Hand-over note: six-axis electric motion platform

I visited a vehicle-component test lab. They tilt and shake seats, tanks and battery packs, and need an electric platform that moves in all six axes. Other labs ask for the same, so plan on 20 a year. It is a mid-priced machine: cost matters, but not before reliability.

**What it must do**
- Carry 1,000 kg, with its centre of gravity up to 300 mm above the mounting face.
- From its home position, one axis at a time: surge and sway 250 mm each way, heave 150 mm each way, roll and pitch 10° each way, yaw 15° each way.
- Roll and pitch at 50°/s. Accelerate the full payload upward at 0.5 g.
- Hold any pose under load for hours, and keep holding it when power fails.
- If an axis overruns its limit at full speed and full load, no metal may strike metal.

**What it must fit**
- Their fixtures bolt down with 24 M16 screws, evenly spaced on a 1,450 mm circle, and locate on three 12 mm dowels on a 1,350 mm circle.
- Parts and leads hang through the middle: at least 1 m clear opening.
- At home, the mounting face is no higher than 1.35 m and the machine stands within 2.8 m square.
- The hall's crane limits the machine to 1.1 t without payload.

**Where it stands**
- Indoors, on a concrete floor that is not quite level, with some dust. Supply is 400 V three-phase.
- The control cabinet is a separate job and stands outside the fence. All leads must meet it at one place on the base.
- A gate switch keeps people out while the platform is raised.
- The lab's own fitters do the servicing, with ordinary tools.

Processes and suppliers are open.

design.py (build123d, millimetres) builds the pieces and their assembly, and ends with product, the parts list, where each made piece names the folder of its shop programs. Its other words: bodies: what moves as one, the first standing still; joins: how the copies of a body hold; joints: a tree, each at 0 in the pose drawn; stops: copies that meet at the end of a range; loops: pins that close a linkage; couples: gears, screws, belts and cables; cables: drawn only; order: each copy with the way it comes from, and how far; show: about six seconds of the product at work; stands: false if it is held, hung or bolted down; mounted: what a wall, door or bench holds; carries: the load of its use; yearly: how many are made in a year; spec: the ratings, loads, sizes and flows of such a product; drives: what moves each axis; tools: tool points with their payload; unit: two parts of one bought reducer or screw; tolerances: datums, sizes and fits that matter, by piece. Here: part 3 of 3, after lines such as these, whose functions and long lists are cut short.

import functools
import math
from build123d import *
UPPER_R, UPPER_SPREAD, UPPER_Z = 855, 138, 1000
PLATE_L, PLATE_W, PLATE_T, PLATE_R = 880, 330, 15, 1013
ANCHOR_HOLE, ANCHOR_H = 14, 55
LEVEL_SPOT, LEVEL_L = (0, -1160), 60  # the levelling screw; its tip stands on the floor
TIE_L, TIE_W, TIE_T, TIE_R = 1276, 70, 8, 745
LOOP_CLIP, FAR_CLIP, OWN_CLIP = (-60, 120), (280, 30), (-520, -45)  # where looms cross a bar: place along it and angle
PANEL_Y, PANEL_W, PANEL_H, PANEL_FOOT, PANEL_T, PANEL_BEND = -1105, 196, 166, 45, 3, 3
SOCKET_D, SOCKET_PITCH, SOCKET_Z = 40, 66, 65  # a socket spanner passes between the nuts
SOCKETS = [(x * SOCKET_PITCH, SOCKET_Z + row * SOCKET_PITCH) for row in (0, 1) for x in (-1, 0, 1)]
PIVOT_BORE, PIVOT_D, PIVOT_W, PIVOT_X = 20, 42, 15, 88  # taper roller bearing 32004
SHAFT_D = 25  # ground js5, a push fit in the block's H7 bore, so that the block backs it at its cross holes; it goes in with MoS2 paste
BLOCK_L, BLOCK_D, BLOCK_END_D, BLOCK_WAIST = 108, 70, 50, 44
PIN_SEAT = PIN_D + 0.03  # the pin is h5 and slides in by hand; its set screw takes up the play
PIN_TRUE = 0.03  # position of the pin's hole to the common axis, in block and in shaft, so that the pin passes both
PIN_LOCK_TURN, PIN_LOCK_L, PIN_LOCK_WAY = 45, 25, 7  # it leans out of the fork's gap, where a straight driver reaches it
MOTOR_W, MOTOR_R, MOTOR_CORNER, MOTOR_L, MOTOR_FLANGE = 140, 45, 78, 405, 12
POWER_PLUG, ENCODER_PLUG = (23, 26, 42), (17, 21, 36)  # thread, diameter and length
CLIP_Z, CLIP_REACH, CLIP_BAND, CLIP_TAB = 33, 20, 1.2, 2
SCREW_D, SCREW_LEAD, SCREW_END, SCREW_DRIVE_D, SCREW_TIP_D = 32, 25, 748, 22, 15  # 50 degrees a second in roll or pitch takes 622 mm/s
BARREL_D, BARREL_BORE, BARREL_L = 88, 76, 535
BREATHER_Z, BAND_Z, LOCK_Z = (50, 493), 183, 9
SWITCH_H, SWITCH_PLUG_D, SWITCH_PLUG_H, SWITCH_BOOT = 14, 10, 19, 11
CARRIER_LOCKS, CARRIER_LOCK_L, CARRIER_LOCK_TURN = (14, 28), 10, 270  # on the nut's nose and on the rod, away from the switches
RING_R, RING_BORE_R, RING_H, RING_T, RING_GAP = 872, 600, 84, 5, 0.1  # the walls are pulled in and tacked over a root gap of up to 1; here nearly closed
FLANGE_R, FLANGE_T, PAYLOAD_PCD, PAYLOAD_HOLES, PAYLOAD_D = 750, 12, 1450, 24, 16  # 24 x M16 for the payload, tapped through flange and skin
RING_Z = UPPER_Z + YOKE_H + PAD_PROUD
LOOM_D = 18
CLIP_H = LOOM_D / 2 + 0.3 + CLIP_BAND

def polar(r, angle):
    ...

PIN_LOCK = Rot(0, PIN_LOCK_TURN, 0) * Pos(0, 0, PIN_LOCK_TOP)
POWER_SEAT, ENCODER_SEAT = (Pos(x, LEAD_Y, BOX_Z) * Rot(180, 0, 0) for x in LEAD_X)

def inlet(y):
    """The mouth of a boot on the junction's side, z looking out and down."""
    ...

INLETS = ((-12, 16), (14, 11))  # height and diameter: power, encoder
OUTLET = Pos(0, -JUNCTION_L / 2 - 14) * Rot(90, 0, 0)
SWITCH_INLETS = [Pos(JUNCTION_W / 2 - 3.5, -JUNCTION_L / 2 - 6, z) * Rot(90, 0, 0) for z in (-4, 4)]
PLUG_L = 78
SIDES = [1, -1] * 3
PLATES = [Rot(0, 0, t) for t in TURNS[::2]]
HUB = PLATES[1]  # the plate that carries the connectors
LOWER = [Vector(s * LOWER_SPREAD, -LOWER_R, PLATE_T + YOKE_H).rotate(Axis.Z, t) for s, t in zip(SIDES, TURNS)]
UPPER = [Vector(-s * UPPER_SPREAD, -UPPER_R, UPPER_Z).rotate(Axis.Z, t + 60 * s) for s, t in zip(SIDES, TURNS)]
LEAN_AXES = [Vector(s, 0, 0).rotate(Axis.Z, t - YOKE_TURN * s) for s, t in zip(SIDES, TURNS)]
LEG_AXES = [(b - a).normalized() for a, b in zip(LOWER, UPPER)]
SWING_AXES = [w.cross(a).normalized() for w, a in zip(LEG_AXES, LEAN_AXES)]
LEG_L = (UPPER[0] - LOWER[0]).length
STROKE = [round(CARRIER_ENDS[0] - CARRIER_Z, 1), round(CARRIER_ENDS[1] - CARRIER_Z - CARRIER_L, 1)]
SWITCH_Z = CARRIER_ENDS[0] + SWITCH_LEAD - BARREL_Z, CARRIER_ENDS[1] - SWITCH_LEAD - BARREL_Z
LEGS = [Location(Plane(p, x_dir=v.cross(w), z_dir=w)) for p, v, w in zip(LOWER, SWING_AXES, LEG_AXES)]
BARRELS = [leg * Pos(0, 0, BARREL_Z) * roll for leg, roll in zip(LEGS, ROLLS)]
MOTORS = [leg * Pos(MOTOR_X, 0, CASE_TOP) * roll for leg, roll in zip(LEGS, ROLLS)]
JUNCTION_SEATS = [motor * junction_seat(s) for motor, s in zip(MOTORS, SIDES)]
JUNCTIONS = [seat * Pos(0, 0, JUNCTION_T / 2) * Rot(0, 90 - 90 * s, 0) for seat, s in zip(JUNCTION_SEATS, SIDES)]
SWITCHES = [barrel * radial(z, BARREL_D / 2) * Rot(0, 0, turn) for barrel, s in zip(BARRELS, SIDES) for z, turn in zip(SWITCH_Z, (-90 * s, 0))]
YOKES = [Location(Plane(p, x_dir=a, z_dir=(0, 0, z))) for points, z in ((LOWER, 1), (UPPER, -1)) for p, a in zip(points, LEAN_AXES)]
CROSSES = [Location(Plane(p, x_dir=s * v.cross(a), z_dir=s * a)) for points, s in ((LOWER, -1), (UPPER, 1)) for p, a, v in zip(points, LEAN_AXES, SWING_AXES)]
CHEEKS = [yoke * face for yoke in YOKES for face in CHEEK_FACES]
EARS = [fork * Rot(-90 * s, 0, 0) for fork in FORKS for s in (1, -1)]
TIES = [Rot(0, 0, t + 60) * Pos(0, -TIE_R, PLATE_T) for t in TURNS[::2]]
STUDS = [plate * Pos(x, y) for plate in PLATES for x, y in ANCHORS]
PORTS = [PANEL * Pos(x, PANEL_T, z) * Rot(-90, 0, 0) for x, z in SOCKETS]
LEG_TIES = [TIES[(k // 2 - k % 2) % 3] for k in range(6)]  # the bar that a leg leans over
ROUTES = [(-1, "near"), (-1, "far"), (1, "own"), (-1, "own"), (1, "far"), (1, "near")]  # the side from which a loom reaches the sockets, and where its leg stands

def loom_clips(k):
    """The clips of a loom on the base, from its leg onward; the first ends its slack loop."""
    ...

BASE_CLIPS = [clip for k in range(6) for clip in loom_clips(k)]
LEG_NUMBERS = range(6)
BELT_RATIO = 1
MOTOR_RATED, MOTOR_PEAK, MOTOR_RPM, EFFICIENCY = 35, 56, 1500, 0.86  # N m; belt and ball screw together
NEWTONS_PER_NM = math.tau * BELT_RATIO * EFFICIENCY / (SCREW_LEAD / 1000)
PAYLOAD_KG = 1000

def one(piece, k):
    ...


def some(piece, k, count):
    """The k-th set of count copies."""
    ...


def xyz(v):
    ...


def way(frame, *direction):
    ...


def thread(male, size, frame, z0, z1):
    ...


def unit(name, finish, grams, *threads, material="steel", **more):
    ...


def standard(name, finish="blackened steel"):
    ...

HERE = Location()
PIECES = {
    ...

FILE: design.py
    "Base socket": unit("through-panel hybrid socket M40, 630 V 36 A, keyed", "zinc steel", 220, thread(True, (SOCKET_D, 1.5), HERE, 0, -28), thread(True, (SOCKET_D, 1.5), HERE, 4, 22), material="zinc"),
    "Socket nut": unit("locknut M40x1.5", "zinc steel", 25, thread(False, (SOCKET_D, 1.5), HERE, 0, 6), material="brass"),
    "Loom plug": unit("hybrid cable plug M40, 630 V 36 A, keyed", "zinc steel", 280, thread(False, (SOCKET_D, 1.5), HERE, 6, 22), material="zinc"),
    "Anchor stud": standard(f"ROD M12x{ANCHOR_H}"),
    "Anchor washer": standard("ISO7089 M12"),
    "Anchor nut": standard("ISO4032 M12"),
    "Levelling screw": standard(f"ISO4762 M10x{LEVEL_L}"),
    "Earth washer": standard("ISO7089 M8", "zinc steel"),
    "Guide circlip": unit("lugless snap ring for a bore of 28, 2 x 1.2", "blackened steel", 1.5, material="spring steel", flexible=True),
    "Tip circlip": unit("circlip DIN 471 15x1", "blackened steel", 0.7, material="spring steel", flexible=True),
    "Yoke dowel": standard("ISO2338 8x20", "steel"),
    "Fork dowel": standard("ISO2338 8x30", "steel"),
    "Rod set screw": standard("ISO4026 M5x5"),
    "Pin set screw": standard(f"ISO4026 M6x{PIN_LOCK_L}"),
    "Jack screw": standard("ISO4762 M8x30", "zinc steel"),
    "Carrier set screw": unit("brass-tipped set screw M5x10", "blackened steel", 1.2, thread(True, 5, HERE, 0, -CARRIER_LOCK_L)),
    "Pin screw": standard("ISO10642 M4x12"),
    "Barrel set screw": standard("ISO4026 M4x4"),
    "Collar set screw": standard("ISO4026 M5x6"),
    **{name: standard(f"ISO4762 {size}") for name, size in (
        ("Tie screw", "M10x20"), ("Panel screw", "M8x16"), ("Earth bolt", "M8x12"), ("Yoke screw", "M10x25"), ("Cap screw", "M5x16"), ("Fork screw", "M8x40"), ("Cover screw", "M6x16"), ("Motor screw", "M8x30"),
        ("Junction screw", "M4x30"), ("Clip screw", "M6x12"), ("Pulley screw", "M8x20"), ("Housing screw", "M8x25"), ("Wiper cap screw", "M5x16"))},
}
RING_PIECES = {"Top skin": 3, "Payload flange": 3, "Inner wall": 3, "Front wall": 1, "Outer wall": 2, "Lobe wall": 3, "Rib": 15, "Lobe rib": 6, "Bottom panel": 12, "Hoop rib": 3, "Lobe pad": 3}


def gather(k, **counts):
    """The k-th set of each piece; an underscore stands for a space."""
    return [copy for piece, count in counts.items() for copy in some(piece.replace("_", " "), k, count)]


def yoke_of(j):
    return one("Lower yoke" if j < 6 else "Upper yoke", j % 6)


def yoke_copies(j):
    return [yoke_of(j), *gather(j, Yoke_screw=8, Yoke_dowel=2, Dust_ring=2, Pivot_seal=2, Pivot_bearing_cup=2, Pivot_shim=2, Bearing_cap=2, Cap_screw=8, Cap_nipple=2)]


def cross_copies(j):
    return gather(j, Cross_block=1, Cross_shaft=1, Fork_pin=1, Pin_set_screw=1, Pivot_bearing_cone=2, Thrust_washer=2)


def ear_copies(ear):
    return gather(ear, Needle_bearing=1, Pin_cap=1, Pin_screw=3, Pin_nipple=1)


def rod_copies(k):
    return gather(k, Rod=1, Ball_nut=1, Grease_nipple=1, Nut_carrier=1, Carrier_set_screw=2, Wear_band=1, Fork_shim=1, Rod_fork=1, Rod_set_screw=1)


def leg_bodies(k):
    n = k + 1
    return {
        f"lower cross {n}": cross_copies(k),
        f"cylinder {n}": gather(k, Transfer_case=1, Lower_fork=1, Fork_screw=4, Fork_dowel=2, Case_cover=1, Cover_screw=4, Eye_bolt=2, Servo_motor=1, Motor_brake=1, Motor_encoder=1, Motor_lid=1, Motor_lug=1,
                                Draw_plate=1, Motor_screw=4, Jack_screw=1, Leg_junction=1, Junction_screw=2, Power_plug=1, Encoder_plug=1, Loom_clip=1, Clip_screw=1, Toothed_belt=1, Bearing_housing=1, Housing_screw=4,
                                Bearing_shim=1, Screw_bearing_outer_ring=2, Lower_buffer=1, Barrel=1, Barrel_shim=1, Barrel_set_screw=1, Limit_switch=2, Switch_plug=2, Breather=2, Grease_plug=1, Cable_tie=1,
                                Collar=1, Collar_set_screw=1, Collar_nipple=1, Upper_buffer=1, Rod_bush=1, Wiper_cap=1, Wiper=1, Wiper_cap_screw=4) + ear_copies(2 * k) + ear_copies(2 * k + 1),
        f"screw {n}": gather(k, Ball_screw=1, Screw_pulley=1, Screw_key=1, Pulley_washer=1, Pulley_screw=1, Screw_bearing_inner_ring=2, Locknut=1, Tip_bearing_inner_ring=1, Tip_circlip=1),
        f"rotor {n}": gather(k, Motor_rotor=1, Motor_pulley=1, Motor_key=1, Belt_flange=1) + gather(k + 6, Pulley_screw=1),
        f"tip guide {n}": gather(k, Tip_guide=1, Tip_bearing_outer_ring=1, Guide_circlip=1),
        f"rod {n}": rod_copies(k) + ear_copies(2 * k + 12) + ear_copies(2 * k + 13),
        f"upper cross {n}": cross_copies(k + 6),
    }


def leg_joints(k):
    n, lean, swing, along = k + 1, xyz(LEAN_AXES[k]), xyz(SWING_AXES[k]), xyz(LEG_AXES[k])

    def hinge(name, on, moves, point, axis, **more):
        return {"name": f"{name} {n}", "type": "hinge", "on": on, "moves": moves, "at": xyz(point), "axis": axis, **more}

    return [
        hinge("lower lean", "base", f"lower cross {n}", LOWER[k], lean, range=[-30, 30]),
        hinge("lower swing", f"lower cross {n}", f"cylinder {n}", LOWER[k], swing, range=[-30, 30]),
        # the rod turns with its nut, which gives the leg its twist; the controller corrects the 0.069 mm a degree that this adds
        {"name": f"leg {n}", "type": "turn-slide", "on": f"cylinder {n}", "moves": f"rod {n}", "at": xyz(LOWER[k]), "axis": along, "range": STROKE},
        hinge("upper swing", f"rod {n}", f"upper cross {n}", UPPER[k], swing, range=[-35, 35]),
        hinge("screw", f"cylinder {n}", f"screw {n}", LOWER[k], along),
        hinge("motor", f"cylinder {n}", f"rotor {n}", MOTORS[k].position, along),
        hinge("tip guide", f"screw {n}", f"tip guide {n}", LOWER[k], along),
        *([hinge("upper lean", f"upper cross {n}", "platform", UPPER[k], lean, range=[-40, 40])] if k == 0 else []),
    ]


def pairs(firsts, seconds, how):
    """Each of firsts joined to its own of seconds, or all to a single one."""
    return [[a, b, how] for a, b in zip(firsts, seconds * len(firsts))]


def pivot_joins(j):
    fork = one("Lower fork" if j < 6 else "Rod fork", j % 6)
    seat = one("Floor plate", j // 2) if j < 6 else one("Lobe pad", (j // 2 - j % 2) % 3)
    return [*pairs(some("Dust ring", j, 2), [yoke_of(j)], "press"), *pairs(some("Pivot bearing cup", j, 2), [yoke_of(j)], "press"), *pairs(some("Pivot bearing cone", j, 2), [one("Cross shaft", j)], "press"),
            *pairs(some("Needle bearing", j, 2), [fork], "press"), *pairs(some("Yoke dowel", j, 2), [seat], "press"),
            *pairs(some("Pivot seal", j, 2), some("Dust ring", j, 2), "press"), *pairs(some("Thrust washer", j, 2), [one("Cross block", j)], "glue")]


def leg_joins(k):
    singles = [("Lower buffer", "Bearing housing", "glue"), ("Upper buffer", "Collar", "glue"), ("Rod bush", "Collar", "press"), ("Wiper", "Wiper cap", "press"),
               ("Tip bearing outer ring", "Tip guide", "press"), ("Tip circlip", "Ball screw", "snap"), ("Guide circlip", "Tip guide", "snap"), ("Cable tie", "Barrel", "tie")]
    return [[one(a, k), one(b, k), how] for a, b, how in singles] + pairs(some("Fork dowel", k, 2), [one("Transfer case", k)], "press")


def ring_welds(k):
    """MIG seams of a third of the ring: round wall k, and the lobe that follows it."""
    wall, ribs, after = ("Front wall-1", "Outer wall-1", "Outer wall-2"), some("Rib", k, 5), (k + 1) % 3
    skin, inside, lobe_wall, pad = (one(piece, k) for piece in ("Top skin", "Inner wall", "Lobe wall", "Lobe pad"))
    seams = [(skin, one("Top skin", after)), (inside, skin), (lobe_wall, skin), (wall[k], skin), (wall[after], skin), (wall[k], lobe_wall), (wall[after], lobe_wall), (inside, one("Inner wall", after)),
             (one("Payload flange", k), skin), (one("Payload flange", after), skin), (one("Payload flange", k), one("Payload flange", after)),
             (pad, lobe_wall), (pad, inside), (pad, ribs[4]), (pad, some("Rib", after, 5)[0])]
    seams += [(rib, other) for rib in ribs[2:] + some("Rib", after, 5)[:2] for other in (skin, inside)] + [(rib, wall[k]) for rib in ribs]
    seams += [(rib, other) for rib in some("Lobe rib", k, 2) for other in (pad, inside, lobe_wall, skin)]
    seams += [(panel, other) for i, panel in enumerate(some("Bottom panel", k, 4)) for other in (wall[k], one("Inner wall", k if i > 1 else (k + 2) % 3), ribs[i], ribs[i + 1])]
    seams += [(one("Hoop rib", k), panel) for panel in some("Bottom panel", k, 4)]
    return [[a, b, "weld"] for a, b in seams]


def cross_fit(size):
    """The seat of the cross shaft in its block, which is the datum of the pin's hole."""
    seat = [0, SHAFT_D / 2, -BLOCK_L / 4]
    return {"datums": [seat], "features": [{"at": seat, "size": size}, {"at": [0, SHAFT_D / 2 - 1, 0], "d": PIN_SEAT, "size": "H7", "position": PIN_TRUE}]}


# ---- Order of assembly
def step(copies, direction=None, travel=0, **more):
    return {"put": copies if isinstance(copies, list) else [copies], **({"from": list(direction), "travel": travel} if direction else {}), **more}

def ring_order():
    """Welded on its three pads, which lie on a jig, and closed by skin and bottom panels. Faced and painted, it lies upside down to take its six pivots."""
    below, above = (0, 0, -1), (0, 0, 1)
    every = {piece: some(piece, 0, count) for piece, count in RING_PIECES.items()}
    steps = [step(every["Lobe pad"]), step(every["Lobe rib"], above, 20)]
    steps += [step(copy, above, 100) for copy in every["Inner wall"]] + [step(every["Rib"], above, 100)]
    steps += [step(copy, above, 100) for piece in ("Lobe wall", "Front wall", "Outer wall", "Top skin", "Payload flange") for copy in every[piece]]
    steps += [step(every["Bottom panel"], below, 20), step(every["Hoop rib"], below, 20), step([copy for j in range(6, 12) for copy in some("Yoke dowel", j, 2)], below, 20)]
    for j in range(6, 12):
        steps += [pivot_order(j), step(f"@pivot {j + 1}", below, 20), step(some("Yoke screw", j, 8), below, 30)]
    return {"group": "ring", "steps": steps}


def pivot_order(j):
    outward = [way(cheek, 0, 0, 1) for cheek in CHEEKS[2 * j:2 * j + 2]]
    steps = [step(yoke_of(j)), *[step(one(piece, 2 * j + i), outward[1 - i], 10) for i in (0, 1) for piece in ("Dust ring", "Pivot seal")]]
    steps += [{"group": f"block {j + 1}", "steps": [step(one("Cross block", j)), *[step(one("Thrust washer", ear), way(EARS[ear], 0, 0, 1), 5) for ear in (2 * j, 2 * j + 1)]]}]
    steps += [step(f"@block {j + 1}", way(YOKES[j], 0, 0, 1), 90), step(one("Cross shaft", j), outward[0], 230)]
    for i, out in enumerate(outward):
        steps += [step([one("Pivot bearing cone", 2 * j + i), one("Pivot bearing cup", 2 * j + i)], out, 30), step(one("Pivot shim", 2 * j + i), out, 10),
                  step(one("Bearing cap", 2 * j + i), out, 15), step(gather(2 * j + i, Cap_screw=4, Cap_nipple=1), out, 25)]
    return {"group": f"pivot {j + 1}", "steps": steps}


def ears_of(j):
    """The ear that looks away from the yoke's foot, and the one that faces it."""
    free = (1 + SIDES[j % 6] * (1 if j < 6 else -1)) // 2
    return 2 * j + free, 2 * j + 1 - free


def cap_order(ear):
    out = way(EARS[ear], 0, 0, 1)
    return [step(one("Pin cap", ear), out, 10), step(gather(ear, Pin_screw=3, Pin_nipple=1), out, 15)]


def fork_order(j):
    """On the bench a fork takes both needle bearings, and the cap that will face the yoke's foot."""
    return [*[step(one("Needle bearing", ear), way(EARS[ear], 0, 0, 1), 20) for ear in ears_of(j)], *cap_order(ears_of(j)[1])]


def pin_order(j):
    free = ears_of(j)[0]
    return [step(one("Fork pin", j), way(EARS[free], 0, 0, 1), 70), step(one("Pin set screw", j), way(CROSSES[j] * PIN_LOCK, 0, 0, 1), 45), *cap_order(free)]


def leg_order(k):
    leg, side = LEGS[k], SIDES[k]
    up, down, out, floor, sky = (way(leg, *d) for d in ((0, 0, 1), (0, 0, -1), (1, 0, 0), (0, side, 0), (0, -side, 0)))

    def fit(direction, travel, at=k, **counts):
        return step(gather(at, **counts), direction, travel)

    def group(name, *steps):
        return {"group": f"{name} {k + 1}", "steps": list(steps)}

    def join(name, direction, travel):
        return step(f"@{name} {k + 1}", direction, travel)

    rings = [[one("Screw bearing inner ring", 2 * k + i), one("Screw bearing outer ring", 2 * k + i)] for i in (1, 0)]
    corner = way(JUNCTION_SEATS[k], 0, 0, 1)
    return group(
        "leg",
        fit(None, 0, Ball_screw=1, Ball_nut=1), fit(sky, 12, Grease_nipple=1),
        group("tip", fit(None, 0, Tip_guide=1), fit(up, 20, Tip_bearing_inner_ring=1, Tip_bearing_outer_ring=1), fit(up, 10, Guide_circlip=1)), join("tip", up, 15), fit(up, 10, Tip_circlip=1),
        fit(up, 330, Nut_carrier=1), fit(up, 295, Rod=1),
        group("collar", fit(None, 0, Collar=1), fit(up, 35, Rod_bush=1), fit(down, 30, Upper_buffer=1),
              group("wiper", fit(None, 0, Wiper_cap=1), fit(up, 12, Wiper=1)), join("wiper", up, 15), fit(up, 25, Wiper_cap_screw=4)), join("collar", up, 280),
        fit(up, 10, Fork_shim=1), group("rod fork", fit(None, 0, Rod_fork=1), *fork_order(k + 6)), join("rod fork", up, 40),  # the rod's threads are made up here, while the carrier lies open
        fit(floor, 10, Rod_set_screw=1), fit(sky, 20, Carrier_set_screw=2), step(one("Wear band", k), in_place="opened"),
        fit(down, 660, Barrel=1),
        group("housing", fit(None, 0, Bearing_housing=1), step(rings[0], down, 50), step(rings[1], down, 35), fit(up, 35, Barrel_shim=1), fit(up, 35, Lower_buffer=1)), join("housing", down, 185),
        fit(down, 80, Locknut=1), fit(way(leg, -1, 0, 0), 10, Barrel_set_screw=1), fit(floor, 10, Collar_set_screw=1, Collar_nipple=1),
        fit(floor, 12, Limit_switch=2, Breather=2), fit(sky, 12, Grease_plug=1),
        fit(out, 10, Screw_key=1), group("case", fit(None, 0, Transfer_case=1), fit(up, 10, Bearing_shim=1)), join("case", down, 70), fit(down, 100, Housing_screw=4),
        group("motor", fit(None, 0, Servo_motor=1, Motor_rotor=1, Motor_brake=1, Motor_encoder=1, Motor_lid=1, Motor_lug=1), fit(out, 12, Motor_key=1)),
        join("motor", up, 85), fit(down, 70, Draw_plate=1), fit(down, 95, Motor_screw=4), fit(down, 65, Screw_pulley=1, Motor_pulley=1), fit(down, 25, Pulley_washer=1), fit(down, 40, Pulley_screw=1),
        fit(down, 60, Toothed_belt=1), fit(down, 25, Belt_flange=1), fit(down, 40, k + 6, Pulley_screw=1), fit(out, 35, Jack_screw=1),  # the motor's screws are tightened once the belt is taut
        fit(down, 20, Fork_dowel=2), group("lower fork", fit(None, 0, Lower_fork=1), *fork_order(k)), join("lower fork", down, 20), fit(down, 45, Fork_screw=4),
        fit(out, 260, Case_cover=1), fit(down, 20, Cover_screw=4), fit(out, 15, Eye_bolt=2),
        fit(corner, 10, Leg_junction=1), fit(corner, 35, Junction_screw=2), fit(floor, 10, Loom_clip=1), fit(floor, 15, Clip_screw=1),
        fit(down, 15, Power_plug=1, Encoder_plug=1), fit(floor, 10, Switch_plug=2), step(one("Cable tie", k), in_place="tied"),
    )


def base_order():
    above, inward, outward = (0, 0, 1), way(PORTS[0], 0, 0, 1), way(PORTS[0], 0, 0, -1)
    studs = len(STUDS)
    return [step(some("Floor plate", 0, 3)), step(some("Tie bar", 0, 3), above, 20), step(some("Tie screw", 0, 12), above, 30), step(some("Levelling screw", 0, 3), above, 30),
            *[step(some(piece, 0, studs), above, 60) for piece in ("Anchor stud", "Anchor washer", "Anchor nut")], step(some("Yoke dowel", 0, 12), above, 20),
            step("Connector panel-1", above, 10), step(some("Panel screw", 0, 2), above, 20), step(some("Base socket", 0, 6), inward, 35), step(some("Socket nut", 0, 6), outward, 30),
            step("Earth washer-1", above, 10), step("Earth bolt-1", above, 20),
            *[step([one(piece, 6 + i) for i in range(len(BASE_CLIPS))], above, 25) for piece in ("Loom clip", "Clip screw")]]


def order():
    """Every thread is made up with threadlocker, those of ball nut, rod and rod fork with the high-strength grade. The carrier is held in a vise by its flats, and the nut is seated in it with a spanner, to 100 N m.
    Then a bar through the rod fork's throat makes up both threads of the rod at once, to 300 N m, five times the motor's peak, with no tool on its chrome;
    the rod's end jams on the nut's nose, which gives the nut's thread the same 40 kN of preload.
    Each leg is pinned at its foot and leans on a trestle, its rod run in. The ring is set on stands; then one rod at a time is run out over its cross and pinned."""
    steps = base_order()
    for k in LEG_NUMBERS:
        steps += [pivot_order(k), step(f"@pivot {k + 1}", (0, 0, 1), 20), step(some("Yoke screw", k, 8), (0, 0, 1), 30)]
    for k in LEG_NUMBERS:
        steps += [leg_order(k), step(f"@leg {k + 1}", xyz(LEG_AXES[k]), 90), *pin_order(k)]
    run_in = {copy: xyz(-120 * LEG_AXES[k]) for k in LEG_NUMBERS for free, blind in [ears_of(k + 6)] for copy in (*rod_copies(k), *ear_copies(blind), one("Needle bearing", free))}
    steps += [ring_order(), step("@ring", (0, 0, 1), 100, aside=run_in), *[each for j in range(6, 12) for each in pin_order(j)]]
    return steps + [step(some("Loom plug", 0, 6), way(PORTS[0], 0, 0, 1), 25)]


def pose(surge=0, sway=0, heave=0, roll=0, pitch=0, yaw=0):
    """The six leg travels that put the platform into a pose."""
    move = Pos(surge, sway, UPPER_Z + heave) * Rot(roll, pitch, yaw) * Pos(0, 0, -UPPER_Z)
    return {f"leg {k + 1}.slide": round(((move * Pos(UPPER[k])).position - LOWER[k]).length - LEG_L, 1) for k in LEG_NUMBERS}


# ---- Cables
def course(body, frame, side, *stations):
    """Points (x, y, z) and headings in a frame, mirrored in x for side -1."""
    return [[body, xyz((frame * Pos(side * x, y, z)).position), xyz(Vector(way(frame, side * dx, dy, dz)).normalized())] for (x, y, z), (dx, dy, dz) in stations]


def leg_cables(k):
    body, side, motor, barrel, junction = f"cylinder {k + 1}", SIDES[k], MOTORS[k], BARRELS[k], JUNCTIONS[k]
    plugs = [course(body, motor * seat, 1, ((0, 0, plug[2]), (0, 0, 1))) for seat, plug in ((POWER_SEAT, POWER_PLUG), (ENCODER_SEAT, ENCODER_PLUG))]
    inlets = [course(body, junction * mouth, 1, ((0, 0, 0), (0, 0, -1))) for mouth in (*(inlet(y) for y, _ in INLETS), *SWITCH_INLETS[::side])]
    power = plugs[0] + course(body, motor, side, ((-33 + 5 * side, 92, 205), (-0.9, 0, -1)), ((-67, 90, 146), (0, 0, -1)), ((-21, 92, 100), (1, 0.12, 0)), ((23, 100, 143), (0.1, 0, 1))) + inlets[0]
    encoder = plugs[1] + course(body, motor, side, ((-18, 108, 215), (0, 0, -1)), ((8, 104, 188), (1, -0.15, 0))) + inlets[1]
    cables = [{"d": 13, "finish": "#e8783c rubber", "through": power}, {"d": 7, "finish": "#39443f rubber", "through": encoder}]
    for lane in (0, 1):
        lead = course(body, SWITCHES[2 * k + lane], 1, ((SWITCH_BOOT, 0, SWITCH_PLUG_H), (1, 0, 0)))
        if lane:  # down the barrel, under the cable tie
            x, y = polar(BARREL_D / 2 + 2.2, 70)
            lead += course(body, barrel, side, *[((x, y, z), (0, 0, -1)) for z in (SWITCH_Z[1] - 80, BAND_Z + 20, BAND_Z - 30)])
        lead += course(body, motor, side, ((-55, 73, 92 - 7 * lane), (1, 0.1, -0.3)), ((12 + 4 * lane, 73, 88 - 7 * lane), (1, 0, 0)), ((36 + 8 * lane, 73, 125), (0.1, 0, 1)))
        cables.append({"d": 3.5, "finish": "black rubber", "through": lead + inlets[2 + lane]})
    return cables


def loom(k):
    """From a leg's junction, through the motor's clip and a slack loop, and from clip to clip along the base to its socket.
    The loop hangs free to the middle of the tie bar. It is at least 140 longer than its clips ever stand apart, and from buffer to buffer it bends no tighter than 8 diameters"""
    (hub_side, route), side, plate, r = ROUTES[k], SIDES[k], PLATES[k // 2], LOOM_D / 2
    body, tie, clips, on_floor, on_bar = f"cylinder {k + 1}", TIES[hub_side > 0], iter(loom_clips(k)), r - PLATE_T, TIE_T + CLIP_H

    def clip(frame, side, dx, dy):
        """Through the next clip, heading (dx, dy) in the frame."""
        return [["base", xyz((next(clips) * Pos(0, CLIP_REACH, CLIP_H)).position), way(frame, side * dx, dy, 0)]]

    points = course(body, JUNCTIONS[k] * OUTLET, 1, ((0, 0, 0), (0, 0, 1)))
    points += course(body, MOTORS[k], side, ((65, 74, 98), (-0.05, 0.15, -1)), ((0, MOTOR_W / 2 + CLIP_H, CLIP_Z), (-1, 0, 0)))
    if route == "near":  # on along the inside of its bar
        points += course(body, MOTORS[k], side, ((-195, 130, -9), (-0.77, 0.56, -0.29)))
        points += course("base", tie, side, ((-330, 155, 22), (0.91, -0.22, -0.35))) + clip(tie, side, 1, 0)
        points += course("base", tie, side, ((330, 80, on_floor), (1, 0.2, 0)))
        y, x, socket = -755, 25, SOCKETS[1 if hub_side > 0 else 4]
    else:  # across its bar, and back along the outside
        points += course(body, MOTORS[k], side, ((-191, 127, 12), (-0.85, 0.51, -0.14)))
        points += course("base", LEG_TIES[k], side, ((-328, 190, 75), (0.92, -0.05, -0.4))) + clip(LEG_TIES[k], side, *polar(-1, LOOP_CLIP[1]))
        points += course("base", LEG_TIES[k], side, ((-77, -90, 12), (-0.5, -0.87, -0.2)), ((-146, -130, on_floor), (-1, 0, 0)))
    if route == "far":  # round the outside of its own plate, low under both cases
        points += course("base", plate, side, ((495, -810, r), (-0.55, -0.85, 0))) + clip(plate, side, 0, -1)
        points += course("base", plate, side, ((443, -1020, PLATE_T + r), (-0.1, -1, 0)), ((320, -1149, PLATE_T + r), (-1, -0.2, 0))) + clip(plate, side, -1, 0)
        points += course("base", plate, side, ((0, -1144, PLATE_T + r), (-1, 0, 0))) + clip(plate, side, -1, 0)
        points += course("base", plate, side, ((-320, -1149, PLATE_T + r), (-1, 0.2, 0)), ((-443, -1020, PLATE_T + r), (-0.1, 1, 0))) + clip(plate, side, 0, 1)
        points += course("base", tie, -hub_side, ((-400, -48, on_floor), (1, 0, 0))) + clip(tie, -hub_side, 1, 0)
        points += course("base", tie, -hub_side, ((80, -50, on_floor), (1, -0.05, 0)), ((185, -36, on_bar), (1, 0.45, 0.1))) + clip(tie, -hub_side, *polar(1, FAR_CLIP[1]))
        y, x, socket = -802, 72, SOCKETS[5]
    if route == "own":
        points += course("base", tie, side, ((-340, -105, on_floor), (-1, 0.3, 0)), ((-450, -44, on_bar), (-1, 0.9, 0.05))) + clip(tie, side, *polar(-1, OWN_CLIP[1]))
        points += clip(plate, side, -1, 0) + course("base", plate, side, ((150, -856, 40), (-1, -0.3, 0.25)), ((80, -930, 64), (-0.35, -0.9, 0.2)))
        socket = SOCKETS[2]
    else:
        points += course("base", HUB, hub_side, ((250, y, r + 5), (-1, -0.1, 0.1)), ((x, -865, 0.75 * socket[1]), (-0.6, -0.7, 0.6)))
    points += course("base", HUB, hub_side, ((socket[0], PANEL_Y + PANEL_T + PLUG_L, PLATE_T + socket[1]), (0, -1, 0)))
    return {"d": LOOM_D, "finish": "black rubber", "through": points}


product = {
    "name": "Six-axis electric motion platform",
    "yearly": 20,
    "pieces": PIECES,
    "bodies": {"base": [], **{name: copies for k in LEG_NUMBERS for name, copies in leg_bodies(k).items()},
               "platform": [copy for piece, count in RING_PIECES.items() for copy in some(piece, 0, count)] + [copy for j in range(6, 12) for copy in yoke_copies(j)]},
    "joins": [*[join for j in range(12) for join in pivot_joins(j)], *[join for k in LEG_NUMBERS for join in leg_joins(k)], *[weld for k in range(3) for weld in ring_welds(k)]],
    "joints": [joint for k in LEG_NUMBERS for joint in leg_joints(k)],
    "loops": [{"between": [f"upper cross {k + 1}", "platform"], "at": xyz(UPPER[k] + LEAN_AXES[k] * s * (PIVOT_X + PIVOT_W / 2)), "axis": xyz(LEAN_AXES[k])} for k in LEG_NUMBERS[1:] for s in (1, -1)],  # one at each bearing
    "stops": [{"joint": f"leg {k + 1}.slide", "at": end, "between": [one("Nut carrier", k), one(buffer, k)]} for k in LEG_NUMBERS for end, buffer in zip(STROKE, ("Lower buffer", "Upper buffer"))],
    "couples": [couple for k in LEG_NUMBERS for couple in (
        {"follows": f"screw {k + 1}", "drive": f"leg {k + 1}.slide", "ratio": -360 / SCREW_LEAD, "between": [one("Ball screw", k), one("Ball nut", k)], "unit": True},
        {"follows": f"motor {k + 1}", "drive": f"screw {k + 1}", "between": [one("Motor pulley", k), one("Screw pulley", k)], "belt": one("Toothed belt", k)})],
    "drives": [{"joint": f"leg {k + 1}.slide", "by": [one("Servo motor", k), one("Motor rotor", k)], "rated": round(MOTOR_RATED * NEWTONS_PER_NM, -2), "peak": round(MOTOR_PEAK * NEWTONS_PER_NM, -2),
                "speed": MOTOR_RPM / 60 * SCREW_LEAD / BELT_RATIO, "brake": True} for k in LEG_NUMBERS],
    "tools": [{"on": "Payload flange-1", "at": [0, 0, RING_Z + RING_H + FLANGE_T], "payload_kg": PAYLOAD_KG}],
    # Supply rails, all from the control cabinet, which stands apart, through the six base sockets:
    #   400 V three-phase from one 7.5 kW EtherCAT servo drive a leg, 13 A rated and 22 A peak, each behind its own 25 A breaker and the main contactor;
    #   24 V brake rail, fused, 6 A in all, 0.9 A a brake, from each drive's brake output; 24 V sensor rail, fused, 0.2 A in all; 5 V 0.15 A from each drive to its encoder.
    # Each leg has one ready-made, spiral-wrapped loom for flexing at 7.5 diameters (4 x 4 mm2 screened, brake pair, screened encoder pairs, six switch cores).
    # Its jacket ends in the junction; the cores run on unspliced, each group to a keyed plug:
    #   the orange cable to motor, earth and brake; the dark cable to encoder and winding probe, which end at the drive's feedback input;
    #   and a lead to each limit switch, which end at the drive's two overtravel inputs. The motors cool without fans.
    # The limit switches are not in the safety relay's circuit. One that opens stops all six legs under power and bars that one direction of its leg, which is then jogged back.
    # Each motor is earthed through its own core; the base has its own earth lead from the cabinet, whose lug goes under the earth washer, on a spot of bare metal.
    # The cabinet's stop button and gate switch open a two-channel safety relay, which stops all drives, cuts their torque and the contactor, and drops the brakes.
    # The cabinet's service key switch, with a hold-to-run button on the safety relay's enabling input, mutes the six lower switches and limits the drives to 10 mm/s.
    # So the platform is let down onto its lower buffers; there the torque is run down to nothing before the brakes close, and a belt can be slackened with no load on it.
    # If a drive has failed, the same key and button feed the brakes from the 24 V rail with the windings shorted, and the platform sinks slowly onto the buffers.
    # Each brake holds 10 kN at the rod, through the belt, as in other fold-back cylinders; the belts are renewed every two years.
    "cables": [cable for k in LEG_NUMBERS for cable in (*leg_cables(k), loom(k))],
    "order": order(),
    "show": [{"move": pose(**target), "seconds": 1.2} for target in ({"heave": 230}, {"heave": -160}, {"surge": 150, "heave": 20, "pitch": -10}, {"sway": 180, "heave": 10, "roll": 10}, {"heave": 30, "roll": -12}, {"yaw": 18}, {"yaw": -18}, {})],
    "carries": [{"on": some("Payload flange", 0, 3), "newtons": PAYLOAD_KG * 9.81}],
    "spec": {"grams": 950000, "volts": 400, "size": [2480, None, RING_Z + RING_H + FLANGE_T]},
    "tolerances": {"Cross shaft": cross_fit("js5"), "Cross block": cross_fit("H7")},
    "stands": False,
    "mounted": some("Floor plate", 0, 3) + some("Anchor stud", 0, len(STUDS)),
}
